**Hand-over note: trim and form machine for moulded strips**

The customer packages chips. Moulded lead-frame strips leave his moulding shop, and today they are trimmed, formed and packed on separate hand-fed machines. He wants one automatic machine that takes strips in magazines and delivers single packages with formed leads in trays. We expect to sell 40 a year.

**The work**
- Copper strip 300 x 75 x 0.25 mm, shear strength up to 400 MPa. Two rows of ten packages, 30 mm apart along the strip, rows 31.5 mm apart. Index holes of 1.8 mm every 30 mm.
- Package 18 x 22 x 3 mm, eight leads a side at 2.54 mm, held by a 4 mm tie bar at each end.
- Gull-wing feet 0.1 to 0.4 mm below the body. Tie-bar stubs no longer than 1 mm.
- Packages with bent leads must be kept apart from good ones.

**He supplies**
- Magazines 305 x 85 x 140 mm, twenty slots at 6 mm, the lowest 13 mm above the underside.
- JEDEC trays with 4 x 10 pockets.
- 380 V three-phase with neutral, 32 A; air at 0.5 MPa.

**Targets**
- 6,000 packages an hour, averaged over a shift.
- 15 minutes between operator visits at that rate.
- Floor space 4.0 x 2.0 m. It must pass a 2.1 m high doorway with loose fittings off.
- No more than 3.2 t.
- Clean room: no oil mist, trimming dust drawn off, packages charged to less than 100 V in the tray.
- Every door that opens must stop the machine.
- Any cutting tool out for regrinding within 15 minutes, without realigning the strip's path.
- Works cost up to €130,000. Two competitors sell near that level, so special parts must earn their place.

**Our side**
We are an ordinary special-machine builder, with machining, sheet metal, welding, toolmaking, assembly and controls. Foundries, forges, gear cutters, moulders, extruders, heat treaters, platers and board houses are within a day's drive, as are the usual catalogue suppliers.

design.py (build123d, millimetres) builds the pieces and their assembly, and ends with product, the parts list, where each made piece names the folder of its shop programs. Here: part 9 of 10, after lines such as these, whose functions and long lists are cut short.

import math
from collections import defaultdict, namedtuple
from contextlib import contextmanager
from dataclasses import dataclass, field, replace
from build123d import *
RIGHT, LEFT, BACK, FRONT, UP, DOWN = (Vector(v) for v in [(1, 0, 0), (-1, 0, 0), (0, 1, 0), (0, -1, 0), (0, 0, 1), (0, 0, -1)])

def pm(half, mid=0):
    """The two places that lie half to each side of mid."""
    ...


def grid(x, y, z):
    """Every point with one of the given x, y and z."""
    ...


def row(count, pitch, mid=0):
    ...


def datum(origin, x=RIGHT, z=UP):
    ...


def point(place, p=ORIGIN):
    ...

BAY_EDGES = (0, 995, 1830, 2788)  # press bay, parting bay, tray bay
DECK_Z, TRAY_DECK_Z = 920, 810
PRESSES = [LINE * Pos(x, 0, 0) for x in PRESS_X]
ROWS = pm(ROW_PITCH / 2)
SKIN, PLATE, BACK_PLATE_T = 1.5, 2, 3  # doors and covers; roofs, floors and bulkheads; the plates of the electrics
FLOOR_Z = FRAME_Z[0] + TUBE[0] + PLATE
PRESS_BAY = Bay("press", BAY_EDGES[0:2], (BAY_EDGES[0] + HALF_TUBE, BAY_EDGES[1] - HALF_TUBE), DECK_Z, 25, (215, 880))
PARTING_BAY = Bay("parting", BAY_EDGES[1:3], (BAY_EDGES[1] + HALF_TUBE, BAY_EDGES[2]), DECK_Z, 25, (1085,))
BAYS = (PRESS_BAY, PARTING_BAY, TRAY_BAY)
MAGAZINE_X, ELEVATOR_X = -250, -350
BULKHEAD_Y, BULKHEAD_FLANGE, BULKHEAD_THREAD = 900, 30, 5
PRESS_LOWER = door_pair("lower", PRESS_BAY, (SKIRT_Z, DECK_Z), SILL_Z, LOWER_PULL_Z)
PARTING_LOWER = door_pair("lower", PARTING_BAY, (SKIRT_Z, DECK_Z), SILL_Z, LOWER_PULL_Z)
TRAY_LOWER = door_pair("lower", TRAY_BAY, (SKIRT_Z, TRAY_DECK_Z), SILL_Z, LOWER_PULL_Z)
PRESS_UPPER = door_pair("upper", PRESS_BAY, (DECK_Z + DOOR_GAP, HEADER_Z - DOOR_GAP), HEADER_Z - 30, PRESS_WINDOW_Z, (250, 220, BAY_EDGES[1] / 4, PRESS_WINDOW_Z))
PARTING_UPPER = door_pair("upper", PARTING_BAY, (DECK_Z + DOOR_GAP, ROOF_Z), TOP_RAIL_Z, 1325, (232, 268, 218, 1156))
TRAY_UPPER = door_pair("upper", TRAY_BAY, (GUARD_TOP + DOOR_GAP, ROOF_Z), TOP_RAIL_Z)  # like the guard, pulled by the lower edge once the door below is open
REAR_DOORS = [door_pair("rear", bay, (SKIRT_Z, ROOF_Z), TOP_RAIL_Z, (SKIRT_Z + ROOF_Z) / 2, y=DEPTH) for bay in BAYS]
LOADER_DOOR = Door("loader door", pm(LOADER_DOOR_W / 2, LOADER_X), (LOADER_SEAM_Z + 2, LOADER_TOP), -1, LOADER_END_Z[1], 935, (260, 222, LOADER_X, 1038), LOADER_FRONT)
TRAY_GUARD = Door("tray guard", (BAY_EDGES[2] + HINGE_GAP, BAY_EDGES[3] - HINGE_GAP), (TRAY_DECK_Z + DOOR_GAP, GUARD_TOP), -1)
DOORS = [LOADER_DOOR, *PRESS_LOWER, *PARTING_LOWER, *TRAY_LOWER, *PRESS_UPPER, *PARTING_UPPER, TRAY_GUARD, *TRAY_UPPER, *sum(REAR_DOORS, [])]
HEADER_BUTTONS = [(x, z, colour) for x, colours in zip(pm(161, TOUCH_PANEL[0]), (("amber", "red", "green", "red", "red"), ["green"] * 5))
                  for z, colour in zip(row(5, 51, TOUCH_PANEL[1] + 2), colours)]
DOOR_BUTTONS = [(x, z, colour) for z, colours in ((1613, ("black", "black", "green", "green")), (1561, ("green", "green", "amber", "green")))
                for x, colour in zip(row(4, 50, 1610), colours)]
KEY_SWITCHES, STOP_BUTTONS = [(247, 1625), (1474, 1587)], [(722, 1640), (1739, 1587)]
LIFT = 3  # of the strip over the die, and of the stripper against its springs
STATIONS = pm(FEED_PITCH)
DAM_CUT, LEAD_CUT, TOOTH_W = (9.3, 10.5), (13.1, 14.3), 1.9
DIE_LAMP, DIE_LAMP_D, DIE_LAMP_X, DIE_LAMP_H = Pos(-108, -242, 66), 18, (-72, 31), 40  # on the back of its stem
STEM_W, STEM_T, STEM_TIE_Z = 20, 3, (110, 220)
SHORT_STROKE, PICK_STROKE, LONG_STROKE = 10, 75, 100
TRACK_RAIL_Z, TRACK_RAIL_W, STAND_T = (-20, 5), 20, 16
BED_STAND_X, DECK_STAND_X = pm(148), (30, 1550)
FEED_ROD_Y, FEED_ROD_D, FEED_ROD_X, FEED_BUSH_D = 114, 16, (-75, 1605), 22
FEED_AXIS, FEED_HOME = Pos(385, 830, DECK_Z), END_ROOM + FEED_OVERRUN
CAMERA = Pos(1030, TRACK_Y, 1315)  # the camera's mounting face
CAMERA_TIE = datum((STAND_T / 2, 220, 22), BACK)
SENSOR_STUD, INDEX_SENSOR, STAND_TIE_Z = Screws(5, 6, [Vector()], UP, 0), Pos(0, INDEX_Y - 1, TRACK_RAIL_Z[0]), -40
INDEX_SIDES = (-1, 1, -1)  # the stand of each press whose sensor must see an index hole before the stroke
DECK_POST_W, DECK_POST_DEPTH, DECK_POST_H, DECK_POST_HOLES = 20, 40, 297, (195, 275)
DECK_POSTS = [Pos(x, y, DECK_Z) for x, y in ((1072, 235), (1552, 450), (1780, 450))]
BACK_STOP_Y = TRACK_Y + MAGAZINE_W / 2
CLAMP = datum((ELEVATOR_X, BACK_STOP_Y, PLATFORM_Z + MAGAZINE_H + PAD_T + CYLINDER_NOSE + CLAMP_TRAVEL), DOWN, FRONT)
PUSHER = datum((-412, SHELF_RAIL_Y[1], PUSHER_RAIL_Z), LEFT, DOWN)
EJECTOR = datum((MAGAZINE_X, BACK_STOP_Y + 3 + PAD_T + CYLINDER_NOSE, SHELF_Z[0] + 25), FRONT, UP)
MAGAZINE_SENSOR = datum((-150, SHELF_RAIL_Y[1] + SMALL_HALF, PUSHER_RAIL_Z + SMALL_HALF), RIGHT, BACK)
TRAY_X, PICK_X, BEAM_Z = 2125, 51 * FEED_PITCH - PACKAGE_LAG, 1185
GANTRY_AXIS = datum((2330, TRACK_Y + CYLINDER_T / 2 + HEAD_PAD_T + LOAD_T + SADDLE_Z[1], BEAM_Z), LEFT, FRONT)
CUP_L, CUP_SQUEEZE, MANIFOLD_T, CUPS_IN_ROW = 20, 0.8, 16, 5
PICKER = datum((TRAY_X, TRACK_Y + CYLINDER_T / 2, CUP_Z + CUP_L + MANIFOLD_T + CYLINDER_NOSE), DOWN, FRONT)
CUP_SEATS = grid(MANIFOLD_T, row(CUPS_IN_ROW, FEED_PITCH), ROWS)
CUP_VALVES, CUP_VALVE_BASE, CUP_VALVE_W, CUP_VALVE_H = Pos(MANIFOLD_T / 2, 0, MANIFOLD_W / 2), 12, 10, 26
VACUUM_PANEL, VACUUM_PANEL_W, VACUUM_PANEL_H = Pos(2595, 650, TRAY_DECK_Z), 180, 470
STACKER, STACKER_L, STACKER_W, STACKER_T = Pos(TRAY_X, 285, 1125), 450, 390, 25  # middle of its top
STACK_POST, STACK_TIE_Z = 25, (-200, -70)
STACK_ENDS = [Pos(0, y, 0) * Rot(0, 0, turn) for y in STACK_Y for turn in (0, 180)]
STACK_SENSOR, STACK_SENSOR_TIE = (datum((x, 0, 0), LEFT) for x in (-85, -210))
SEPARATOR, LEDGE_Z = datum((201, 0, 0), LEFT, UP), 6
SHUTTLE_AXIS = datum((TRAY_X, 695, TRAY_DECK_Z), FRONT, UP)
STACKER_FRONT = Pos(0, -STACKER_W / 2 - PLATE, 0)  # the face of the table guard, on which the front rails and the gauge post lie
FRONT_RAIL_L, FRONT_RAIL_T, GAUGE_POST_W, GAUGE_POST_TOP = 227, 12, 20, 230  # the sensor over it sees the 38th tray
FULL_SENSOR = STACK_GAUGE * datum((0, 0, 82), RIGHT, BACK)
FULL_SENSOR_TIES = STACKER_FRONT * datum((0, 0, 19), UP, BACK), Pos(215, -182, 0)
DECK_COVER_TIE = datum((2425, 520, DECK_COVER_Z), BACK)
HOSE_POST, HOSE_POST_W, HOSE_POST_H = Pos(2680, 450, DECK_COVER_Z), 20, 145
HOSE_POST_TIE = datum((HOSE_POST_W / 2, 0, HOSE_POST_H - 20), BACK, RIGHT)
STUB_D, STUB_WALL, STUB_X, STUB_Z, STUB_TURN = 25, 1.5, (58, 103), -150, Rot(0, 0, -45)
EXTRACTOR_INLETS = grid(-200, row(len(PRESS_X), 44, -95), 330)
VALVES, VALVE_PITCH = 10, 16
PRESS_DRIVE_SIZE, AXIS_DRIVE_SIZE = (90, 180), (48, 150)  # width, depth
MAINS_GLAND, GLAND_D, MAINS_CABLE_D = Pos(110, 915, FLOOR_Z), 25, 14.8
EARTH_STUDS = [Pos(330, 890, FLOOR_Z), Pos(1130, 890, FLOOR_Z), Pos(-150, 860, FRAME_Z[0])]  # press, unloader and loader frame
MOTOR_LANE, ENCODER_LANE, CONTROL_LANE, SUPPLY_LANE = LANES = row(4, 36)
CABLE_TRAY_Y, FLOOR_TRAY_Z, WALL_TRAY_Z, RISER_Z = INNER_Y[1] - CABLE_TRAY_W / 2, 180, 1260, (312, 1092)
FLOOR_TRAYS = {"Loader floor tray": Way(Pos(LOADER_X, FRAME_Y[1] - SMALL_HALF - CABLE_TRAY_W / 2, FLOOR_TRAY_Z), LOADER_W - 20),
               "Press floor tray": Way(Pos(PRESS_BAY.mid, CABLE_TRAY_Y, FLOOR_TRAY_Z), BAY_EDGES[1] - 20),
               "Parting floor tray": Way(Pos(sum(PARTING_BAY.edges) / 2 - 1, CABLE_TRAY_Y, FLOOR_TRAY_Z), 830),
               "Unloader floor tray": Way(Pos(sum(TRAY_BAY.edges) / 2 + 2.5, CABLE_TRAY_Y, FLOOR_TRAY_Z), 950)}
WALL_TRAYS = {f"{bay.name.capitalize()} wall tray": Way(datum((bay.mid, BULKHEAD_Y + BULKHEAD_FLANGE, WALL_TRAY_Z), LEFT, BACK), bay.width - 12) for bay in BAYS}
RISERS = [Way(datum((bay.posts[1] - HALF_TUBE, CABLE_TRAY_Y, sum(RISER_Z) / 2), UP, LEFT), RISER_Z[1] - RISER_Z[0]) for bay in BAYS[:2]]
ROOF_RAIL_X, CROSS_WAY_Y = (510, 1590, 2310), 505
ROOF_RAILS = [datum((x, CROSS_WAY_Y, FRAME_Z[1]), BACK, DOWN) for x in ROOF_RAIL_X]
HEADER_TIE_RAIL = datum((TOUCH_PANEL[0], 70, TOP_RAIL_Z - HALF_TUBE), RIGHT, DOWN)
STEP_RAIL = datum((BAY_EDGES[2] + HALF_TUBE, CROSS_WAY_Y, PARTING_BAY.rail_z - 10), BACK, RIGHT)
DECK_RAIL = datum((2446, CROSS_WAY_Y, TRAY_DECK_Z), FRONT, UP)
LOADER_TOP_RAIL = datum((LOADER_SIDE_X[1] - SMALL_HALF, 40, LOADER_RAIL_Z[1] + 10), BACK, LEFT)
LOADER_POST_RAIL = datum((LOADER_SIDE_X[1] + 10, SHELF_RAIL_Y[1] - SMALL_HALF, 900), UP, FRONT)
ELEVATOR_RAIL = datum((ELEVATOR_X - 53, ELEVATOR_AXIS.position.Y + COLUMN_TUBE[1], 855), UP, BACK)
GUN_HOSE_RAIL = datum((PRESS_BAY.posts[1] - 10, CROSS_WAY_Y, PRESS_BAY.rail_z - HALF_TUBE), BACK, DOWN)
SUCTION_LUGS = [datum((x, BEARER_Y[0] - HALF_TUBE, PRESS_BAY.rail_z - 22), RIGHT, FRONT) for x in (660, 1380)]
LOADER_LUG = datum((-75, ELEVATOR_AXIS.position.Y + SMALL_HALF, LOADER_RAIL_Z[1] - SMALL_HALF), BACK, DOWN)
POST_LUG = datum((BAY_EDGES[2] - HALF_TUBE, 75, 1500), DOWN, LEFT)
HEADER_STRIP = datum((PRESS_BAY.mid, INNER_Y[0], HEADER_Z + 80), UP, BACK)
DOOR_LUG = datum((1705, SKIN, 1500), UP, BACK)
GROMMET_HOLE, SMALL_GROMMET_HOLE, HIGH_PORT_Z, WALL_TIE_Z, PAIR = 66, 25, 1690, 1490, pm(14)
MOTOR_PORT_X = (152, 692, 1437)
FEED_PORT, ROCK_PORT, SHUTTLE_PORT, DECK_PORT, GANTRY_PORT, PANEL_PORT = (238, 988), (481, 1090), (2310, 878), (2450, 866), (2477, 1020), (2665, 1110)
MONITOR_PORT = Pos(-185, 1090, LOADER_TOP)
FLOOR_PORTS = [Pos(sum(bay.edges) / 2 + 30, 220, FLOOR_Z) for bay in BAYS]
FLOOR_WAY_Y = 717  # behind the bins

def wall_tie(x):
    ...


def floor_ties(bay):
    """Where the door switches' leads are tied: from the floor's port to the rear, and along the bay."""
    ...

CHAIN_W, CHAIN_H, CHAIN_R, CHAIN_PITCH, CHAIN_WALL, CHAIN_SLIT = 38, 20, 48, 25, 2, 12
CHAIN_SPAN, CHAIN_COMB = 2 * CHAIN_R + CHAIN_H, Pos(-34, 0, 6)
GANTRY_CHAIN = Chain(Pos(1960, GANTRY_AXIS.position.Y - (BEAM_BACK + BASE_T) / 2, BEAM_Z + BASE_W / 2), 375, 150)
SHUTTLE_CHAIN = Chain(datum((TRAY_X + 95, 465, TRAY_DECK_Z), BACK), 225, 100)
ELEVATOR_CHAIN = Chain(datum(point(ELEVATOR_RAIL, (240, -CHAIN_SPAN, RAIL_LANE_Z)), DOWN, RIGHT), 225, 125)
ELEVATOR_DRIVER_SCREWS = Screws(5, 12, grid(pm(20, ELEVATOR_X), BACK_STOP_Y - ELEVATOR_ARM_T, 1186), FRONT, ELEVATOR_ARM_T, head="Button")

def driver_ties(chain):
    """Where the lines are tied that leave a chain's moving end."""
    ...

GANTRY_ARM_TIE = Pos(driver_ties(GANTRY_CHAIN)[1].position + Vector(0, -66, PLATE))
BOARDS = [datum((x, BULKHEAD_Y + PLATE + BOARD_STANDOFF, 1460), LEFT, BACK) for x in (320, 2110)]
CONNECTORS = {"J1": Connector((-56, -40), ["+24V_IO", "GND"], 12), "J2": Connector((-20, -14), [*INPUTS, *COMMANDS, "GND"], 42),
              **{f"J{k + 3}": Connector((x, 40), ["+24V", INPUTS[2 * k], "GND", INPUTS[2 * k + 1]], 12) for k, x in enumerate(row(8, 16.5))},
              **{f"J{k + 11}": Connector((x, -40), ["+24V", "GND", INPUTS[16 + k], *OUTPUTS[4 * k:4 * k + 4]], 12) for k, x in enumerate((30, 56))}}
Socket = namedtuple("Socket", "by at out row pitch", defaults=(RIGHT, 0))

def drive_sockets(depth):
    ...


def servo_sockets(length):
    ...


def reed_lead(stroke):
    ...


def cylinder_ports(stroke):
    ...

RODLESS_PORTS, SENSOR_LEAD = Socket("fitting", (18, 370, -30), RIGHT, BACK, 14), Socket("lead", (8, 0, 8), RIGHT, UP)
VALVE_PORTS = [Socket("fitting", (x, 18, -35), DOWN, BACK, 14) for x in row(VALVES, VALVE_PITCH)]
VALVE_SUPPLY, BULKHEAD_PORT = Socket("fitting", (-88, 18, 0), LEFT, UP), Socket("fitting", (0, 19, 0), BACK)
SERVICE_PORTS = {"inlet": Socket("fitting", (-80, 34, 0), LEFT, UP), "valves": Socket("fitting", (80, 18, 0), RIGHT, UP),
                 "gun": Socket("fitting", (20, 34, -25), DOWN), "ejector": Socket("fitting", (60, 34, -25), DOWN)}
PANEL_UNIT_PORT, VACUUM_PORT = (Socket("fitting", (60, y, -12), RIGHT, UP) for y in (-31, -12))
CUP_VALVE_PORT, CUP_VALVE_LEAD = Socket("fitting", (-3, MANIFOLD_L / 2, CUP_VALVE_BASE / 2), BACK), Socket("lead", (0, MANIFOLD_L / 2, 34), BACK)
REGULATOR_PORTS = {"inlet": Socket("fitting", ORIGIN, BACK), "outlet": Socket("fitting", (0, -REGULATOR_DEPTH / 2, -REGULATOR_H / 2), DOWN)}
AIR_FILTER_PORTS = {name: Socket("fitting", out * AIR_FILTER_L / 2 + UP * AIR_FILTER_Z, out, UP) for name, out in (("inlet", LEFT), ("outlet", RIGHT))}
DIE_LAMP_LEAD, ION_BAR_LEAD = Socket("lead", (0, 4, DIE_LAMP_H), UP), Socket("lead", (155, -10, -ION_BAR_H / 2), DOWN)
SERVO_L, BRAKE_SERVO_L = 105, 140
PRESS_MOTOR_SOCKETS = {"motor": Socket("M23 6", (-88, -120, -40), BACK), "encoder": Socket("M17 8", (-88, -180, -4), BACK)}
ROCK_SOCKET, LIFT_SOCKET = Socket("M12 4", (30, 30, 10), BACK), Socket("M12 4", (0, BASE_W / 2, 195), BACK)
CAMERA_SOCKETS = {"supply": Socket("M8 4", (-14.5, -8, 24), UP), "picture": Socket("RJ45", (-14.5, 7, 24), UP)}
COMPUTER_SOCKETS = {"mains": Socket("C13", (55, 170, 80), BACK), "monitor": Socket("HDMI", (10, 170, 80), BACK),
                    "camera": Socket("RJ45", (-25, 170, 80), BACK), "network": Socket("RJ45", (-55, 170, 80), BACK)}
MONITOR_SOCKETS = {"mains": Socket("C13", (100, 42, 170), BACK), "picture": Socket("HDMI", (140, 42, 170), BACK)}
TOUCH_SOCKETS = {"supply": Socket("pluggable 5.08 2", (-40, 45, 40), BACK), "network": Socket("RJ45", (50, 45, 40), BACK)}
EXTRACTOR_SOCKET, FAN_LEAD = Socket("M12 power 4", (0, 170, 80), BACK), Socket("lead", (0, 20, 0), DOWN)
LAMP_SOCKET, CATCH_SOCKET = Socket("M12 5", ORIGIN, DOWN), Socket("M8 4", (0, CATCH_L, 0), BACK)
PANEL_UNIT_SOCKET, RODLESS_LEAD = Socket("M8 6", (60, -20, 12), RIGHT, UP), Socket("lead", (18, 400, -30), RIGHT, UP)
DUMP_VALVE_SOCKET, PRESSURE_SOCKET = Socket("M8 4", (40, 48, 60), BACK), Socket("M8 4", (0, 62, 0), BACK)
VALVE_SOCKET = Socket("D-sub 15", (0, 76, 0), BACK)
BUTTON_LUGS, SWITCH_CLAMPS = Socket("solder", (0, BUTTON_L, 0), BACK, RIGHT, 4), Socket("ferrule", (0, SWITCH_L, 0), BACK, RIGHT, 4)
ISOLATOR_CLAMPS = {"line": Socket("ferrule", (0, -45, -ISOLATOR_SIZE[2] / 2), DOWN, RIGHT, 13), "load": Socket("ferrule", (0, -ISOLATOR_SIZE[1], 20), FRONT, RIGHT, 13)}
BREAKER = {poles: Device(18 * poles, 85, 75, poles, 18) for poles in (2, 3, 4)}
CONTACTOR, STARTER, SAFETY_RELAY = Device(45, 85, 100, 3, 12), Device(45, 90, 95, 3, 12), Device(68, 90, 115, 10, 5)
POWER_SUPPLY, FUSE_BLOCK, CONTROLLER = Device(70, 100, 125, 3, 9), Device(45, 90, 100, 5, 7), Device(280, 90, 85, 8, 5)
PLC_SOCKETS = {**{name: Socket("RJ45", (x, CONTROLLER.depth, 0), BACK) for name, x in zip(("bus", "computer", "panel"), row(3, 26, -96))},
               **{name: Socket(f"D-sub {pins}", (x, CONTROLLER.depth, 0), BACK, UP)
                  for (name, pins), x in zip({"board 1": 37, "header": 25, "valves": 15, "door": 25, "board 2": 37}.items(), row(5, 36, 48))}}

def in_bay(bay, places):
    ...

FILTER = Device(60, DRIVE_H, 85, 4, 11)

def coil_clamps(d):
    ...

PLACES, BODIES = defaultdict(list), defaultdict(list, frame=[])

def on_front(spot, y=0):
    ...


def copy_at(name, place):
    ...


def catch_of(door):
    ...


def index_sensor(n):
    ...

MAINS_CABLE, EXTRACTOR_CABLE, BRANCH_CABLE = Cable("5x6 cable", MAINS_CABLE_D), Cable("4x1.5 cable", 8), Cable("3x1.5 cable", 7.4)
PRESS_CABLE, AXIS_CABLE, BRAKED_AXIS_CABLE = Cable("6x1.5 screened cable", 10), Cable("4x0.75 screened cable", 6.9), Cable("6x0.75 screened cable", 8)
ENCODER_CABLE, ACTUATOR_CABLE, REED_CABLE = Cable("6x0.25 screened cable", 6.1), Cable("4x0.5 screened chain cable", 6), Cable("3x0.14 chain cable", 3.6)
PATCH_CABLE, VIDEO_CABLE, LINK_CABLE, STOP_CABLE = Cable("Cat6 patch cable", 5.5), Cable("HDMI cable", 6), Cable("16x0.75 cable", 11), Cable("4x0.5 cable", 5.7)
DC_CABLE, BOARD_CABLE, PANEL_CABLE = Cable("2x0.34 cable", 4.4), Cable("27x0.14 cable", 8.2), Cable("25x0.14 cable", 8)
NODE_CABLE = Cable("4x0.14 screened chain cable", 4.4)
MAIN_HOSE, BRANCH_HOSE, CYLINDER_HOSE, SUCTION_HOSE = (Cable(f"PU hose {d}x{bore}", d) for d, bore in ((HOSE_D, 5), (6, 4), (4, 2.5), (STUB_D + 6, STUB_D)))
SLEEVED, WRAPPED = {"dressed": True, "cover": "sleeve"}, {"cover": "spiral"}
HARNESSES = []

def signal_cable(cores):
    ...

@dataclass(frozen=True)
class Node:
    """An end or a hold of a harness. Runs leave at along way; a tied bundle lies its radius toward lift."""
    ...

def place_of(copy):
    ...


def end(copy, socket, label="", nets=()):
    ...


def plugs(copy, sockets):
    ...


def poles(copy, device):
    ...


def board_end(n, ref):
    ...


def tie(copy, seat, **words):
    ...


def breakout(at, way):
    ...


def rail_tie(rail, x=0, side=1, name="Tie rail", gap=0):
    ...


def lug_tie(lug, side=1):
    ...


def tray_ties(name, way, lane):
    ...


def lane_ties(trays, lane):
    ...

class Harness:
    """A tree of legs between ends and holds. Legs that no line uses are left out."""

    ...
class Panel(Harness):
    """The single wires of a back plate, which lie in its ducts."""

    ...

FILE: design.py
class Trunk(Harness):
    """Cables that keep to one lane of the floor trays, of a riser and of the bulkheads' trays."""
    CLEAR_Y = BULKHEAD_Y + 90  # where branches cross the other lanes

    def __init__(self, name, lane, riser=None):
        super().__init__(name, after="@header")
        self.floor, self.wall = lane_ties(FLOOR_TRAYS, lane), lane_ties(WALL_TRAYS, lane)
        if not riser:
            self.lay(*self.floor)
            return
        self.riser = [t for t in tray_ties("Riser tray", riser, lane)
                      if abs(t.at.Z - DECK_Z) > 50 or lane in (MOTOR_LANE, SUPPLY_LANE)]  # in the deck's notch a hand reaches only the outer lanes
        self.x = self.riser[0].at.X - 12
        self.lay(*self.riser, **WRAPPED)
        for ties, last, y in ((self.floor, self.riser[0], self.riser[0].at.Y), (self.wall, self.riser[-1], self.CLEAR_Y)):
            arms = [t for t in ties if t.at.X < self.x - 120][::-1], [t for t in ties if t.at.X > self.x + 120]
            for arm in arms:
                self.lay(last, (self.x, y, (arm[0].at + arm[0].lift * 28).Z), arm[0])
                self.lay(*arm, **WRAPPED)
            ties[:] = [*arms[0], last, *arms[1]]

    def branch(self, ties, corner, via, toward):
        """Leaves the lane at a tie well before the corner, on the side that its lines come from."""
        side = math.copysign(1, (self.x if toward is None else toward) - corner.X)
        start = min((t for t in ties if side * (t.at.X - corner.X) > 88 * abs(t.way.X)), key=lambda t: abs(t.at.X - corner.X))
        self.lay(start, *([(self.x, corner.Y, corner.Z)] if start.way.Z > 0.5 else []), corner, *via)
        return via[-1]

    def from_floor(self, *via, toward=None):
        first = via[0].at if isinstance(via[0], Node) else Vector(via[0])
        return self.branch(self.floor, Vector(first.X, self.floor[-1].at.Y, min(first.Z, FLOOR_TRAY_Z + 60)), via, toward)

    def from_wall(self, *via, toward=None):
        first = via[0].at if isinstance(via[0], Node) else Vector(via[0])
        return self.branch(self.wall, Vector(first.X, self.CLEAR_Y, self.wall[0].at.Z), via, toward)

    def to_wall_unit(self, plug, toward=None):
        return self.from_wall(plug.at + BACK * 68, plug, toward=toward)

    def up_into(self, port):
        return *grid(port.at.X, (self.CLEAR_Y + 10, port.at.Y), port.at.Z - 50), port

    def under_wall_unit(self, port, toward):
        return self.from_wall(*self.up_into(port), toward=toward)

    def to_panel_unit(self, plug, across, up):
        return self.through((PANEL_PORT[0] + across, PANEL_PORT[1] + up), *grid(VACUUM_PANEL.position.X + 128, (plug.at.Y + 90, plug.at.Y), plug.at.Z), plug)

    def through(self, port, *via, beside=0, toward=None):
        """From the bulkheads' tray, down and through a grommet into the work room."""
        return self.from_wall(*grid(port[0] + beside, (self.CLEAR_Y, BULKHEAD_Y - 30), port[1]), *via, toward=toward)

    def over(self, x, *via):
        """From the bulkheads' tray, up the bulkhead and through a grommet under the roof. Gives the tie on the way."""
        bay = next(bay for bay in BAYS if in_bay(bay, [wall_tie(x)]))
        held = self.from_wall((x, self.CLEAR_Y - 20, WALL_TRAY_Z + 100), tie(f"{bay.name.capitalize()} bulkhead-1", wall_tie(x)))
        self.lay(held, (x, self.CLEAR_Y, HIGH_PORT_Z), (x, BULKHEAD_Y - 40, HIGH_PORT_Z), *via)
        return held

    def chain(self, name, chain, other_end):
        """Runs through an energy chain. Gives the tie on its comb."""
        comb, bend = tie(name, chain.place * CHAIN_COMB), chain.screwed + CHAIN_SPAN / 2 - 5
        self.lay(comb, *(point(chain.place, (bend, 0, z)) for z in (5, CHAIN_SPAN - 5)), other_end, chain=True)
        return comb

    def spine(self, hold, ends, way, behind):
        """Hand-dressed wires along a row of buttons; behind gives the point of the row's bundle for each."""
        for button in ends:
            fork = hold if button is ends[-1] else breakout(behind(button.at) - way * 22, way)
            self.lay(hold, fork, behind(button.at), button, dressed=True)
            hold = fork


def phases(stage, neutral=False):
    return " ".join(f"{stage}{name}" for name in ("L1", "L2", "L3", "N")[:3 + neutral])


ENABLE, ENCODER, ACTUATOR = "+24V_DR GND STO1 STO2", "5V 0V DATA+ DATA- BAT+ BAT-", "+24V_MS GND RS485A RS485B"
VALVE_NODE = "+24V_IO GND RS485A RS485B"
COILS = ("COIL1 GND WATCH1 WATCH2", "COIL2 GND WATCH2 WATCH3", "EXTRACT GND +24V_LG TRIPPED")


def drive_plugs(name, depth):
    return [plugs(f"{name}-{k + 1}", drive_sockets(depth)) for k in range(len(PLACES[name]))]


def wire_mains(power, control, supply, motors):
    inlet, switch = Harness("Mains inlet", after="@header"), plugs("Isolator-1", ISOLATOR_CLAMPS)
    tail, gland = point(MAINS_GLAND, (0, 0, -90)), point(MAINS_GLAND, (0, 0, 10))
    site = Node("site supply", tail, UP, {"by": "open", "at": tail, "out": UP})
    inlet.lay(site, Node("gland", gland, UP, {"by": "Mains gland-1"}, Vector()), switch["line"])
    inlet.cable(MAINS_CABLE, site, switch["line"], phases("", True) + " PE", 20)
    breaker, mains_filter, drive_breaker = poles("Main breaker-1", BREAKER[4]), poles("Mains filter-1", FILTER), poles("Drive breaker-1", BREAKER[3])
    first, second, starter = poles("Contactor-1", CONTACTOR), poles("Contactor-2", CONTACTOR), poles("Extractor starter-1", STARTER)
    incoming = power.to_strip(6, breaker[0], phases(1, True), 20, "PE")
    inlet.lay(switch["load"], switch["load"].at + FRONT * 130, incoming.at + BACK * 130, incoming)
    inlet.cable(MAINS_CABLE, switch["load"], incoming, phases(1, True) + " PE", 20)
    for n, at in enumerate(EARTH_STUDS, 1):
        terminal, stud = power.terminals("PE")[0], end(f"Earth stud-{n}", Socket("ring M6", (0, 0, PLATE), BACK, UP))
        supply.from_floor(terminal, toward=at.position.X)
        supply.from_floor((at.position.X, at.position.Y + 45, FLOOR_TRAY_Z + 50), point(at, (0, 45, 6)), stud, toward=terminal.at.X)
        supply.wires(6, terminal, stud, "PE", 0)
    power.link(6, breaker[1], mains_filter[0], phases(2, True), 20)
    power.to_strip(6, mains_filter[1], phases(3, True), 20)
    power.to_strip(6, first[0], phases(3), 18)
    power.link(6, first[1], second[1], phases(4), 18)
    power.to_strip(6, second[0], phases(5), 18)
    power.to_strip(6, drive_breaker[0], phases(5), 11)
    power.to_strip(2.5, drive_breaker[1], phases(6), 11)
    for press_drive in drive_plugs("Press drive", PRESS_DRIVE_SIZE[1]):
        power.to_strip(2.5, press_drive["mains"], phases(6) + " PE", 3.7)

    def branch(n, source, nets, amps):
        line, load = poles(f"Branch breaker-{n}", BREAKER[2])
        power.to_strip(6, line, source, amps)
        return power.to_strip(1.5, load, nets, amps, "PE")

    def along_floor(cable, a, b, nets, amps):
        supply.cable(cable, supply.from_floor(a, toward=b.at.X), supply.from_floor(b, toward=a.at.X), nets, amps)

    axis_drives = [d["mains"] for d in drive_plugs("Axis drive", AXIS_DRIVE_SIZE[1])]
    along_floor(BRANCH_CABLE, branch(1, "5L1 3N", "7L 7N", 7), control.to_strip(1.5, axis_drives[0], "7L 7N PE", 7), "7L 7N PE", 7)
    for a, b in zip(axis_drives, axis_drives[1:]):
        control.link(1.5, a, b, "7L 7N PE", 5.5)
    along_floor(BRANCH_CABLE, branch(2, "3L2 3N", "8L 8N", 2.5), control.to_strip(1.5, poles("Power supply-1", POWER_SUPPLY)[1], "8L 8N PE", 2.5), "8L 8N PE", 2.5)
    along_floor(BRANCH_CABLE, branch(3, "3L3 3N", "9L 9N", 1), plugs("Vision computer-1", COMPUTER_SOCKETS)["mains"], "9L 9N PE", 0.7)
    monitor, fan = plugs("Monitor-1", MONITOR_SOCKETS)["mains"], end("Roof fan-1", FAN_LEAD)
    motors.lay(min(motors.wall, key=lambda t: t.at.X), *to_monitor(monitor, PAIR[0]))
    motors.over(MOTOR_PORT_X[2] + PAIR[0], (fan.at.X, fan.at.Y, HIGH_PORT_Z), fan)
    for load, amps in ((monitor, 0.1), (fan, 0.2)):
        motors.cable(BRANCH_CABLE, motors.from_floor(power.terminals("9L 9N PE")[0]), load, "9L 9N PE", amps)
    power.to_strip(6, starter[0], phases(3), 1.6)
    along_floor(EXTRACTOR_CABLE, power.to_strip(1.5, starter[1], phases(10), 1.6, "PE"), end("Dust extractor-1", EXTRACTOR_SOCKET), phases(10) + " PE", 1.6)


def to_monitor(plug, beside):
    hole = point(MONITOR_PORT, (beside, 0, 0))
    return hole + DOWN * 130, hole + UP * 30, plug.at + BACK * 70, plug


def wire_motors(motors, encoders, supply, signals):
    def pair(drive, motor, cable, amps, power=motors, data=encoders, toward=None):
        nets = "U V W PE" if cable is AXIS_CABLE else "U V W PE BRAKE+ BRAKE-"
        power.cable(cable, power.from_floor(drive["motor"], toward=toward), motor["motor"], nets, amps)
        data.cable(ENCODER_CABLE, data.from_floor(drive["encoder"], toward=toward), motor["encoder"], ENCODER)

    def both(motor):
        return zip((motors, encoders), motor.values(), PAIR)

    for n, (drive, x) in enumerate(zip(drive_plugs("Press drive", PRESS_DRIVE_SIZE[1]), MOTOR_PORT_X), 1):
        motor = plugs(f"Press motor-{n}", PRESS_MOTOR_SOCKETS)
        for trunk, plug, beside in both(motor):
            trunk.over(x + beside, plug)
        pair(drive, motor, PRESS_CABLE, 6)
    drives, elevator = drive_plugs("Axis drive", AXIS_DRIVE_SIZE[1]), plugs("Brake servo motor-1", servo_sockets(BRAKE_SERVO_L))
    feed, shuttle, gantry = (plugs(copy_at("Servo motor", at), servo_sockets(SERVO_L)) for at in (FEED_AXIS, SHUTTLE_AXIS, GANTRY_AXIS))
    for trunk, plug in zip((supply, signals), elevator.values()):
        trunk.from_floor(plug.at + LEFT * 70, plug, toward=0)
    pair(drives[0], elevator, BRAKED_AXIS_CABLE, 2.8, supply, signals, toward=0)
    for trunk, plug, _ in both(feed):
        trunk.to_wall_unit(plug)
    for trunk, plug, beside in both(shuttle):
        trunk.through(SHUTTLE_PORT, (SHUTTLE_PORT[0] - beside, plug.at.Y, plug.at.Z), plug, beside=-beside)
    for trunk, plug, beside in both(gantry):
        trunk.through(GANTRY_PORT, (plug.at.X, plug.at.Y, GANTRY_PORT[1]), plug, beside=beside)
    for drive, motor in zip(drives[1:], (feed, shuttle, gantry)):
        pair(drive, motor, AXIS_CABLE, 2.8)


def wire_logic(power, control, signals, plc):
    fuses, relay = poles("Fuse block-1", FUSE_BLOCK), poles("Safety relay-1", SAFETY_RELAY)
    control.link(4, poles("Power supply-1", POWER_SUPPLY)[0], fuses[0], "+24V_PS GND", 13)
    control.to_strip(2.5, fuses[1], "+24V_LG +24V_IO +24V_DR +24V_M GND", 6)
    control.to_strip(0.75, relay[0], f"+24V_LG GND STOP_A0 STOP_A2 STOP_B0 STOP_B2 DOOR_A0 DOOR_A{len(DOORS)} DOOR_B0 DOOR_B{len(DOORS)}", 0.2)
    control.to_strip(0.75, relay[1], "COIL1 COIL2 WATCH1 WATCH3 STO1 STO2 +24V_M +24V_MS RESET SAFE", 3.8)
    control.to_strip(0.75, poles("Controller-1", CONTROLLER)[1], "+24V_LG GND RESET SAFE EXTRACT TRIPPED RS485A RS485B", 1.5)
    press_drives, axis_drives = drive_plugs("Press drive", PRESS_DRIVE_SIZE[1])[::-1], drive_plugs("Axis drive", AXIS_DRIVE_SIZE[1])[::-1]
    link, enable, *coils = power.terminals(ENABLE, *COILS)
    power.link(0.75, press_drives[0]["enable"], enable, ENABLE, 3.3)
    control.to_strip(0.75, axis_drives[0]["enable"], ENABLE, 1.5)
    for panel, drives, amps in ((power, press_drives, 2.2), (control, axis_drives, 1.2)):
        for a, b in zip(drives, drives[1:]):
            panel.link(0.75, a["enable"], b["enable"], ENABLE, amps)
            signals.lay(a["bus out"], a["bus out"].at + BACK * 55, b["bus in"].at + BACK * 55, b["bus in"])
    for (copy, device), terminal, nets in zip((("Contactor-1", CONTACTOR), ("Contactor-2", CONTACTOR), ("Extractor starter-1", STARTER)), coils, COILS):
        power.link(0.75, end(copy, coil_clamps(device), "coil"), terminal, nets, 0.2)
    signals.cable(LINK_CABLE, signals.from_floor(control.terminals(ENABLE, *COILS)[0], toward=0), signals.from_floor(link), " ".join((ENABLE, *COILS)), 3.3)
    dump_valve = signals.to_wall_unit(end("Air service unit-1", DUMP_VALVE_SOCKET, "dump valve"))
    signals.cable(DC_CABLE, signals.from_floor(power.terminals("COIL1 GND")[0]), dump_valve, "COIL1 GND", 0.1)
    for (name, plug), z in zip(plc.items(), row(len(plc), 9, -30)):
        turn = grid((plug.at.X, signals.x - 30), signals.riser[0].at.Y, plug.at.Z + z)
        signals.lay(plug, *turn, signals.riser[2 if name in ("bus", "computer") else 4])
    for plug, toward in ((axis_drives[0]["bus in"], None), (axis_drives[-1]["bus out"], 0), (press_drives[0]["bus in"], None)):
        signals.from_floor(plug.at + BACK * 80, plug, toward=toward)
    bus = [{"bus out": plc["bus"]}, *axis_drives, *press_drives]
    for a, b in zip(bus, bus[1:]):
        signals.cable(PATCH_CABLE, a["bus out"], b["bus in"])
    for n in (1, 2):
        signals.cable(DC_CABLE, signals.from_floor(control.terminals("+24V_IO GND")[0]), signals.to_wall_unit(board_end(n, "J1")), "+24V_IO GND", 0.8)
        signals.cable(BOARD_CABLE, plc[f"board {n}"], signals.to_wall_unit(board_end(n, "J2")), " ".join(CONNECTORS["J2"].nets), 0.01)
    signals.cable(signal_cable(VALVES + 1), plc["valves"], signals.to_wall_unit(end("Valve manifold-1", VALVE_SOCKET)), "".join(f"VALVE{k + 1} " for k in range(VALVES)) + "GND", 0.4)


def wire_vision(control, signals, plc):
    computer, camera, picture = plugs("Vision computer-1", COMPUTER_SOCKETS), plugs("Camera-1", CAMERA_SOCKETS), plugs("Monitor-1", MONITOR_SOCKETS)["picture"]
    arm = tie("Camera stand-1", CAMERA * CAMERA_TIE)
    signals.from_wall(arm)
    for plug in camera.values():
        signals.lay(arm, plug.at + Vector(0, 90, 55), plug.at + UP * 55, plug)
    signals.lay(min(signals.wall, key=lambda t: t.at.X), *to_monitor(picture, PAIR[1]))
    signals.cable(DC_CABLE, signals.from_floor(control.terminals("+24V_IO GND")[0]), camera["supply"], "+24V_IO GND", 0.4)
    for cable, socket, plug in ((PATCH_CABLE, "camera", camera["picture"]), (VIDEO_CABLE, "monitor", picture), (PATCH_CABLE, "network", plc["computer"])):
        signals.cable(cable, signals.from_floor(computer[socket]), plug)

def wire_handling(control, signals):
    def cylinder(name, at, stroke):
        """Its switches' lead and its pair of hoses, which go the same way."""
        return end(copy_at(name, at), reed_lead(stroke)), end(copy_at(name, at), cylinder_ports(stroke), "air")

    def sensor(at):
        return end(copy_at("Reflex sensor", at), SENSOR_LEAD)

    def arm_ties(name, chain):
        return [tie(name, seat * Pos(0, 0, CHAIN_WALL)) for seat in driver_ties(chain)]

    def post_ties(lead):
        """On the stacker's nearest post: low on its rear face, high on its outer one."""
        at = min(PLACES["Stacker post"], key=lambda q: (q.position - lead.at).length)
        return [tie(copy_at("Stacker post", at), at * datum(face * STACK_POST / 2 + UP * z, UP, face)) for face, z in zip((BACK, lead.way), STACK_TIE_Z)]

    def to_board(n, ref, cable, unit_end, pins, amps):
        plug = board_end(n, ref)
        signals.cable(cable, signals.to_wall_unit(plug, unit_end.at.X if n == 1 or unit_end.at.X > TRAY_X + 100 else 0), unit_end, " ".join(plug.nets[k - 1] for k in pins), amps)

    # Loader
    corner, lug, magazine = min(signals.wall, key=lambda t: t.at.X), lug_tie(LOADER_LUG), sensor(MAGAZINE_SENSOR)
    pusher, ejector = (cylinder("Long cylinder", at, LONG_STROKE) for at in (PUSHER, EJECTOR))
    clamp, paddle = cylinder("Short cylinder", CLAMP, SHORT_STROKE), list(plugs("Rodless cylinder-1", {"": RODLESS_LEAD, "air": RODLESS_PORTS}).values())
    post = signals.follow(LOADER_POST_RAIL, (300, 0), WRAPPED)
    signals.lay(corner, (lug.at.X, corner.at.Y + 10, corner.at.Z), lug, (lug.at.X, post[0].at.Y, lug.at.Z), post[0])
    signals.lay(post[0], post[0].at + Vector(-10, 0, -48), magazine.at + Vector(65, -10, 32), magazine)
    column, glide = signals.follow(ELEVATOR_RAIL, (350, -100)), signals.follow(ELEVATOR_RAIL, (350, 150), side=-1, gap=CHAIN_WALL)
    for ties in (column, glide):
        signals.lay(corner, (0, corner.at.Y + 10, corner.at.Z), ties[0].at + ties[0].lift * 4 + UP * 80, ties[0])
    comb = signals.chain("Elevator energy chain-1", ELEVATOR_CHAIN, glide[-1])
    arm = [tie("Elevator chain arm-1", datum((x, y, ELEVATOR_DRIVER_SCREWS.points[0].Z), way, face))
           for x, y, way, face in ((ELEVATOR_CHAIN.place.position.X, 680, FRONT, RIGHT), (ELEVATOR_X - 95, BACK_STOP_Y, RIGHT, BACK))]
    signals.lay(comb, (comb.at.X + 4, comb.at.Y, arm[0].at.Z), *arm)
    for k in (0, 1):
        for held, lead in zip(post, (pusher[k], paddle[k])):
            signals.lay(held, (held.at.X - 4, held.at.Y, lead.at.Z), lead)
        signals.lay(column[-1], ejector[k].at + Vector(-110, 50, 0), ejector[k].at + BACK * 50, ejector[k])
        over = Vector(clamp[k].at.X, clamp[k].at.Y, clamp[0].at.Z + 55)
        signals.lay(arm[1], over + LEFT * 35, over, clamp[k])

    # Presses
    index = [sensor(index_sensor(n)) for n in (1, 2, 3)]
    for lead, press, side, gap_x in zip(index, PRESSES, INDEX_SIDES, (45, *pm(15, BAY_EDGES[1] - 10))):
        stand = press * Pos(BED_STAND_X[side > 0], 0, 0)
        held = tie(copy_at("Bed stand", stand), stand * datum((side * STAND_T / 2, FEED_ROD_Y, STAND_TIE_Z), BACK, RIGHT * side), after=lead.words["on"])
        signals.from_wall(*grid(gap_x, (Trunk.CLEAR_Y, 760), held.at.Z), held, toward=BOARDS[0].position.X)
        signals.lay(held, held.at + Vector(side * 25, -70, 0), lead)

    # Tray bay
    gap_x, stack = BAY_EDGES[2] + 5, end("Stack sensor-1", SENSOR_LEAD)
    first = next(t for t in signals.wall if t.at.X > gap_x)
    fork = signals.fork(signals.riser[-1], first, first.at + Vector(-50, 20, 0))
    step, deck = signals.follow(STEP_RAIL, (250, 50, -300)), signals.follow(DECK_RAIL, (-250, -50, 0, 200, 300))
    signals.lay(fork, *grid(gap_x, Trunk.CLEAR_Y - 20, (fork.at.Z - 25, 1050)), (gap_x, 840, 1000), step[0].at + Vector(0, 70, 5), step[0])
    signals.through(DECK_PORT, deck[0])
    fingers = [cylinder("Short cylinder", STACKER * at * SEPARATOR, SHORT_STROKE) for at in STACK_ENDS]
    for leads, held in zip(fingers, (deck[-1], step[-1], deck[1], step[1])):
        low, high = post_ties(leads[0])
        signals.lay(held, (held.at.X, low.at.Y + 35, held.at.Z + 10), low.at + Vector(0, 10, -55), low, (low.at + high.at) / 2 + (low.lift + high.lift) * 13, high, **WRAPPED)
        for lead in leads:
            turn = lead.at + lead.way * 40
            signals.lay(lead, turn, (turn.X, high.at.Y, high.at.Z + 50), high)
    edge = tie("Stacker plate-1", STACKER * STACK_SENSOR_TIE)
    signals.lay(stack, edge, edge.at + LEFT * 40, high.at + Vector(-25, -25, 38), high)
    full, high = sensor(STACKER * FULL_SENSOR), post_ties(fingers[0][0])[1]
    held, edge = (tie(name, STACKER * seat) for name, seat in zip(("Gauge post-1", "Stacker plate-1"), FULL_SENSOR_TIES))
    upper = tie("Gauge post-1", STACKER * STACKER_FRONT * datum((0, 0, GAUGE_POST_TOP - 51), UP, BACK))
    signals.lay(full, full.at + Vector(28, 3, -8), upper.at + Vector(3, 2, 25), upper, held, edge.at + Vector(-185, -3, 2), edge, edge.at + RIGHT * 35, high.at + Vector(35, 0, 38), high)
    bar, held = end("Ionising bar-1", ION_BAR_LEAD), tie("Deck post-3", DECK_POSTS[2] * datum((0, -DECK_POST_DEPTH / 2, 100), UP, FRONT))
    signals.lay(bar, held, held.at + Vector(0, -2, -75), *grid(step[0].at.X, 385, (DECK_Z + 25, step[0].at.Z + 5)), rail_tie(STEP_RAIL, -50))
    pick, arm = cylinder("Pick cylinder", PICKER, PICK_STROKE), arm_ties("Gantry chain arm-1", GANTRY_CHAIN)
    comb = signals.chain("Gantry energy chain-1", GANTRY_CHAIN, arm[0])
    signals.lay(fork, (gap_x, fork.at.Y, fork.at.Z), (gap_x, comb.at.Y, comb.at.Z + 4), comb)
    front = tie("Gantry chain arm-1", GANTRY_ARM_TIE)
    signals.lay(*arm, *(t.at + t.lift * 5 + LEFT * 40 for t in (arm[1], front)), front)
    for lead in pick:
        signals.lay(front, front.at + Vector(40, -10, 12), (lead.at.X, lead.at.Y, front.at.Z + 25), lead)
    gallery, node = end("Cup valve bank-1", CUP_VALVE_PORT, "vacuum"), end("Cup valve bank-1", CUP_VALVE_LEAD)
    for lead in (gallery, node):
        signals.lay(front, front.at + Vector(45, 0, 12), *grid(lead.at.X + 50, lead.at.Y, (front.at.Z + 15, lead.at.Z - 20)), lead)
    signals.cable(CYLINDER_HOSE, signals.to_panel_unit(end("Vacuum ejector-1", VACUUM_PORT, "vacuum"), 0, PAIR[1]), gallery)
    signals.cable(NODE_CABLE, signals.from_floor(control.terminals(VALVE_NODE)[0]), node, VALVE_NODE, 0.2)
    lift, arm = end("Tray lift-1", LIFT_SOCKET), arm_ties("Shuttle chain arm-1", SHUTTLE_CHAIN)
    comb = signals.chain("Shuttle energy chain-1", SHUTTLE_CHAIN, arm[0])
    signals.lay(deck[2], deck[2].at + Vector(6, -150, 35), comb.at + Vector(0, -70, 4), comb)
    signals.lay(*arm, arm[1].at + Vector(0, -45, -3), lift.at + Vector(65, -70, 0), lift.at + RIGHT * 65, lift)

    # Valves; the tray bay's hoses pass behind the riser's cables
    valves = (end("Valve manifold-1", ports, str(k + 1)) for k, ports in enumerate(VALVE_PORTS))
    by_riser = [t for t in lane_ties(WALL_TRAYS, CONTROL_LANE) if t.at.X < signals.x][-1]
    signals.lay(by_riser, fork)

    def next_valve(user):
        port = next(valves)
        if user.at.X < port.at.X:
            return signals.under_wall_unit(port, user.at.X)
        signals.lay(by_riser, (port.at.X + 40, Trunk.CLEAR_Y, by_riser.at.Z - 60), *signals.up_into(port))
        return port

    for n, cylinders, sensors in ((1, (paddle, pusher, ejector, clamp), (*index, magazine)), (2, (*fingers, pick), (stack, full))):
        for k, (lead, ports) in enumerate(cylinders, 3):
            to_board(n, f"J{k}", REED_CABLE, lead, (1, 2, 4), 0.02)
            valve = next_valve(ports)
            for _ in "AB":
                signals.cable(CYLINDER_HOSE, valve, ports)
        for k, lead in enumerate(sensors, 3 + len(cylinders)):
            to_board(n, f"J{k}", REED_CABLE, lead, (1, 2, 3), 0.02)
    to_board(2, "J10", REED_CABLE, bar, (1, 2, 3), 0.13)
    nozzle = signals.to_panel_unit(end("Ioniser-1", PANEL_UNIT_PORT, "air"), 0, PAIR[0])
    signals.cable(CYLINDER_HOSE, next_valve(nozzle), nozzle)
    to_board(1, "J12", signal_cable(3), signals.to_wall_unit(end("Air service unit-1", PRESSURE_SOCKET, "pressure"), toward=0), (1, 2, 3), 0.02)
    for copy, ref, cores, beside in (("Vacuum ejector-1", "J11", 5, PAIR[0]), ("Ioniser-1", "J12", 4, PAIR[1])):
        to_board(2, ref, signal_cable(cores), signals.to_panel_unit(end(copy, PANEL_UNIT_SOCKET), beside, 0), range(1, cores + 1), 0.2)
    for motor, amps in ((signals.through(ROCK_PORT, end("Rock motor-1", ROCK_SOCKET)), 1.7), (lift, 2.1)):
        signals.cable(ACTUATOR_CABLE, signals.from_floor(control.terminals(ACTUATOR)[0]), motor, ACTUATOR, amps)
    lamp = end("Lamp pole-1", LAMP_SOCKET)
    signals.lay(roof_ties(signals, 0)[-1], *grid((ROOF_RAIL_X[0] + 10, lamp.at.X), lamp.at.Y, HIGH_PORT_Z - 20), lamp)
    to_board(1, "J11", signal_cable(5), lamp, (1, 4, 5, 6, 7), 0.25)
    lamp, stem = end("Die lamp-1", DIE_LAMP_LEAD), [tie("Lamp stem-1", PRESSES[1] * DIE_LAMP * datum((0, 0, z), UP, BACK)) for z in STEM_TIE_Z]
    top = rail_tie(ROOF_RAILS[0], -50)
    signals.lay(lamp, *stem, stem[1].at + Vector(-25, 3, 50), (top.at.X, stem[1].at.Y + 40, top.at.Z - 15), top)
    signals.cable(DC_CABLE, signals.from_floor(control.terminals("+24V_IO GND")[0]), lamp, "+24V_IO GND", 0.1)


def roof_ties(harness, n):
    return harness.follow(ROOF_RAILS[n], (250, -250))


def wire_buttons(plug, strip_at, way, buttons, key_switch):
    """A panel's cable is stripped behind it, and its cores are soldered to the buttons on the bench. Gives the strip and the buttons' ends."""
    ends = [end(copy_at("Key switch", on_front(key_switch)), SWITCH_CLAMPS, nets=["+24V_LG", "KEY"])]
    for k, button in enumerate(buttons, 1):
        lamp = [] if button[2] == "black" else [f"LAMP{k}", "GND"]
        ends.append(end(copy_at(f"{button[2].capitalize()} button", on_front(button)), BUTTON_LUGS, nets=["+24V_LG", f"PUSH{k}", *lamp]))
    for e in ends:
        e.words["after"] = ends[0].words["on"]
    nets = list(dict.fromkeys(net for e in ends for net in e.nets))
    return Node(f"{plug.name} strip", Vector(strip_at), way, {"by": "strip", "at": strip_at, "along": way}, nets=nets), ends


def wire_panels(control, signals, plc):
    for n, x in enumerate(ROOF_RAIL_X):
        signals.over(x, roof_ties(signals, n)[0])
    stops = [end(f"Stop button-{n}", SWITCH_CLAMPS) for n in (2, 1)]

    top, touch = roof_ties(signals, 0)[-1], plugs("Touch panel-1", TOUCH_SOCKETS)
    header = strip, (key, *buttons) = wire_buttons(plc["header"], (top.at.X, 150, 1675), FRONT, HEADER_BUTTONS, KEY_SWITCHES[0])
    signals.lay(top, strip)
    for x, column in zip(pm(100), (buttons[4::-1], buttons[:4:-1])):
        held = rail_tie(HEADER_TIE_RAIL, x, -1)
        signals.lay(strip, (strip.at.X, held.at.Y + 4, held.at.Z), held, dressed=True)
        for near in [column[0], key] if x < 0 else [column[0]]:
            signals.lay(held, (near.at.X, held.at.Y + 6, near.at.Z), near, dressed=True)
        signals.spine(held, column[1:], DOWN, lambda q: Vector(q.X, 85, q.Z))
    for plug in (*touch.values(), stops[0]):
        signals.lay(top, top.at + Vector(8, -60, -35), (plug.at.X, 160, plug.at.Z), plug)
    signals.cable(DC_CABLE, signals.from_floor(control.terminals("+24V_LG GND")[0]), touch["supply"], "+24V_LG GND", 0.6)
    signals.cable(PATCH_CABLE, plc["panel"], touch["network"])

    top, post, leaf = roof_ties(signals, 1)[-1], lug_tie(POST_LUG, -1), lug_tie(DOOR_LUG)
    door = strip, (key, *buttons) = wire_buttons(plc["door"], (leaf.at.X + 15, 85, 1610), LEFT, DOOR_BUTTONS, KEY_SWITCHES[1])
    strip.words["body"] = PARTING_UPPER[1].name
    signals.lay(top, (post.at.X, 130, 1660), post)
    signals.lay(post, post.at + DOWN * 150, leaf.at + DOWN * 150, leaf, **WRAPPED)  # the loop at the hinge
    signals.lay(leaf, leaf.at + UP * 45, (1790, 85, 1550), (1790, 85, 1610), strip)
    signals.lay(leaf, leaf.at + UP * 45, stops[1].at + Vector(-35, 65, -35), stops[1].at + BACK * 65, stops[1])
    signals.spine(strip, sorted((key, *buttons), key=lambda e: -e.at.X), LEFT, lambda q: Vector(q.X, 85, 1610))

    for plug, (strip, ends) in ((plc["header"], header), (plc["door"], door)):
        signals.cable(PANEL_CABLE, plug, strip, " ".join(strip.nets), 0.2)
        for net in strip.nets:
            daisy = [strip, *(e for e in ends if net in e.nets)]
            for a, b in zip(daisy, daisy[1:]):
                signals.wires(0.25, a, b, net, 0.02 * len(daisy))
    for k, stop in enumerate(stops):
        nets = series_nets("STOP", k, k + 1)
        signals.cable(STOP_CABLE, signals.from_floor(control.terminals(nets)[0]), stop, nets, 0.05)


def series_nets(name, first, second):
    return " ".join(f"{name}_{channel}{k}" for channel in "AB" for k in (first, second))


def wire_doors(control, signals):
    """Both channels pass through every door's switch in turn."""
    switches = []

    def switch(held, door, *points):
        plug = end(catch_of(door), CATCH_SOCKET, nets=series_nets("DOOR", len(switches), len(switches) + 1).split())
        signals.lay(held, *points, plug.at + plug.way * 35, plug, **SLEEVED)
        switches.append(plug)

    rows = [[[tie(f"{bay.name.capitalize()} floor-1", seat) for seat in seats] for seats in floor_ties(bay)] for bay in BAYS]
    along = [t for _, ties in rows for t in ties]
    beside_plate = PRESS_BAY.posts[0] + 15
    signals.from_floor((beside_plate, 900, FLOOR_TRAY_Z + 50), (beside_plate, FLOOR_WAY_Y, FLOOR_Z + 8), along[0])
    signals.lay(*along, **SLEEVED)
    for ((front, rear), ties), port, pair in zip(rows, FLOOR_PORTS, (PRESS_LOWER, PARTING_LOWER, TRAY_LOWER)):
        signals.lay(ties[1], (rear.at.X, FLOOR_WAY_Y, FLOOR_Z + 3), rear, front, **SLEEVED)
        for door, dx in zip(pair, pm(3)):
            switch(front, door, *(point(port, (dx, y, z)) for y, z in ((50, 28), (0, 28), (0, -30))))
    for n, (x, pair) in reversed(list(enumerate(zip(ROOF_RAIL_X, (PRESS_UPPER, PARTING_UPPER, TRAY_UPPER))))):
        if pair is TRAY_UPPER:
            switch(rail_tie(DECK_RAIL, 300), TRAY_GUARD)
        fork = breakout(Vector(sum(BAYS[n].edges) / 2 + 40, Trunk.CLEAR_Y + 25, HIGH_PORT_Z - 40), UP)
        signals.lay(signals.over(x), fork, **SLEEVED)
        for door in REAR_DOORS[n]:
            switch(fork, door)
        held = rail_tie(ROOF_RAILS[n], -300)
        signals.lay(roof_ties(signals, n)[-1], held, **SLEEVED)
        turn = held.at + Vector(5, -45, -25)
        if pair is PRESS_UPPER:
            high, low = signals.follow(HEADER_STRIP, (100, -100), SLEEVED, name="Tie strip")
            signals.lay(held, (high.at.X + 25, high.at.Y, turn.Z), high, **SLEEVED)
            held, turn = low, low.at + Vector(0, 30, -70)
        for door in pair:
            switch(held, door, turn)
    ties = signals.follow(LOADER_TOP_RAIL, (350, -300), SLEEVED)
    signals.lay(lug_tie(LOADER_LUG), ties[0], **SLEEVED)
    switch(ties[-1], LOADER_DOOR)
    nets = series_nets("DOOR", 0, len(switches))
    terminals = signals.from_floor(replace(control.terminals(nets)[0], nets=nets.split()))
    for k, (a, b) in enumerate(zip([terminals, *switches], [*switches, terminals])):
        signals.wires(0.34, a, b, f"DOOR_A{k} DOOR_B{k}", 0.05)


def pipe_air():
    air, service = Trunk("Air supply", SUPPLY_LANE, RISERS[0]), plugs("Air service unit-1", SERVICE_PORTS)
    inlet, gun = (end(f"Hose outlet-{n}", BULKHEAD_PORT) for n in (1, 2))
    valves, rail = end("Valve manifold-1", VALVE_SUPPLY, "supply"), air.follow(GUN_HOSE_RAIL, (250, -250), side=-1)
    air.lay(inlet, inlet.at + UP * 110, air.riser[1].at + Vector(-25, 0, -130), air.riser[1])
    air.cable(MAIN_HOSE, inlet, air.from_wall(service["inlet"].at + LEFT * 70, service["inlet"]))
    air.lay(service["valves"], valves)
    air.cable(MAIN_HOSE, service["valves"], valves)
    regulator, fine, ejector = plugs("Air regulator-1", REGULATOR_PORTS), plugs("Air filter-1", AIR_FILTER_PORTS), end("Vacuum ejector-1", PANEL_UNIT_PORT, "air")
    cover, post = tie("Deck cover-1", DECK_COVER_TIE), tie("Hose post-1", HOSE_POST * HOSE_POST_TIE)
    air.through(PANEL_PORT, (PANEL_PORT[0] - 20, 790, PANEL_PORT[1]), cover.at + Vector(5, 250, 25), cover)
    air.lay(cover, regulator["inlet"])
    air.lay(regulator["outlet"], *(fine["inlet"].at + Vector(-50, y, 0) for y in (70, 0)), fine["inlet"])
    air.lay(fine["outlet"], (post.at.X + 3, fine["outlet"].at.Y, fine["outlet"].at.Z), post, ejector.at + RIGHT * 50, ejector)
    for a, b in ((air.under_wall_unit(service["ejector"], TRAY_X), regulator["inlet"]), (regulator["outlet"], fine["inlet"]), (fine["outlet"], ejector)):
        air.cable(BRANCH_HOSE, a, b)
    air.lay(air.riser[4], *grid(air.x - 35, (air.riser[4].at.Y, 940), 750), (rail[0].at.X - 3, 870, rail[0].at.Z), rail[0])
    air.lay(rail[-1], (880, 170, 780), (760, 170, 700), gun.at + BACK * 90, gun)  # the loop at the hinge
    air.cable(BRANCH_HOSE, air.under_wall_unit(service["gun"], 0), gun)


def pipe_suction():
    near, far = SUCTION_LUGS
    under_rails = grid(BAY_EDGES[1], (300, 370), 770)
    ways = [lug_tie(near, -1), under_rails[0], lug_tie(far, -1)], [under_rails[1], lug_tie(far)], []
    for n, (way, mouth) in enumerate(zip(ways, EXTRACTOR_INLETS), 1):
        hose = Harness(f"Suction hose {n}")
        stub, inlet = end(f"Suction stub-{n}", Socket("fitting", (STUB_X[1], 0, 0), RIGHT, UP)), end("Dust extractor-1", Socket("fitting", mouth, LEFT, UP), str(n))
        hose.lay(stub, *way, inlet)
        hose.cable(SUCTION_HOSE, stub, inlet)


def wire_machine():
    power, control = Panel("Power plate", PRESS_BAY, "Extractor starter-1"), Panel("Control plate", PARTING_BAY, "Controller-1")
    motors, encoders = Trunk("Motor cables", MOTOR_LANE, RISERS[0]), Trunk("Encoder cables", ENCODER_LANE, RISERS[0])
    signals, supply = Trunk("Control cables", CONTROL_LANE, RISERS[1]), Trunk("Supply and earth", SUPPLY_LANE)
    plc = plugs("Controller-1", PLC_SOCKETS)
    wire_mains(power, control, supply, motors)
    wire_motors(motors, encoders, supply, signals)
    wire_panels(control, signals, plc)
    wire_handling(control, signals)
    wire_doors(control, signals)
    wire_logic(power, control, signals, plc)
    wire_vision(control, signals, plc)
    pipe_air()
    pipe_suction()
    return [harness.listing() for harness in HARNESSES]


def air_ways():
    """From a lead's slot in the trim die to its suction stub, and from the furthest cup of each row through its valve to the vacuum's port."""
    slot = point(PRESSES[0], (STATIONS[1] + sum(LEAD_CUT) / 2, ROWS[0], -LIFT - 1))
    ways = [{"of": "air", "bar": 0.05, "in": slot, "out": point(place_of("Suction stub-1"), (STUB_X[1] - 2, 0, 0)), "bore": 1}]
    head = place_of("Pick manifold-1")
    return ways + [{"of": "air", "bar": 0.6, "in": point(head, cup + RIGHT * (CUP_L - 2)), "out": point(head * CUP_VALVES, Vector(CUP_VALVE_PORT.at) + FRONT * 2), "bore": 2}
                   for cup in CUP_SEATS[:2]]
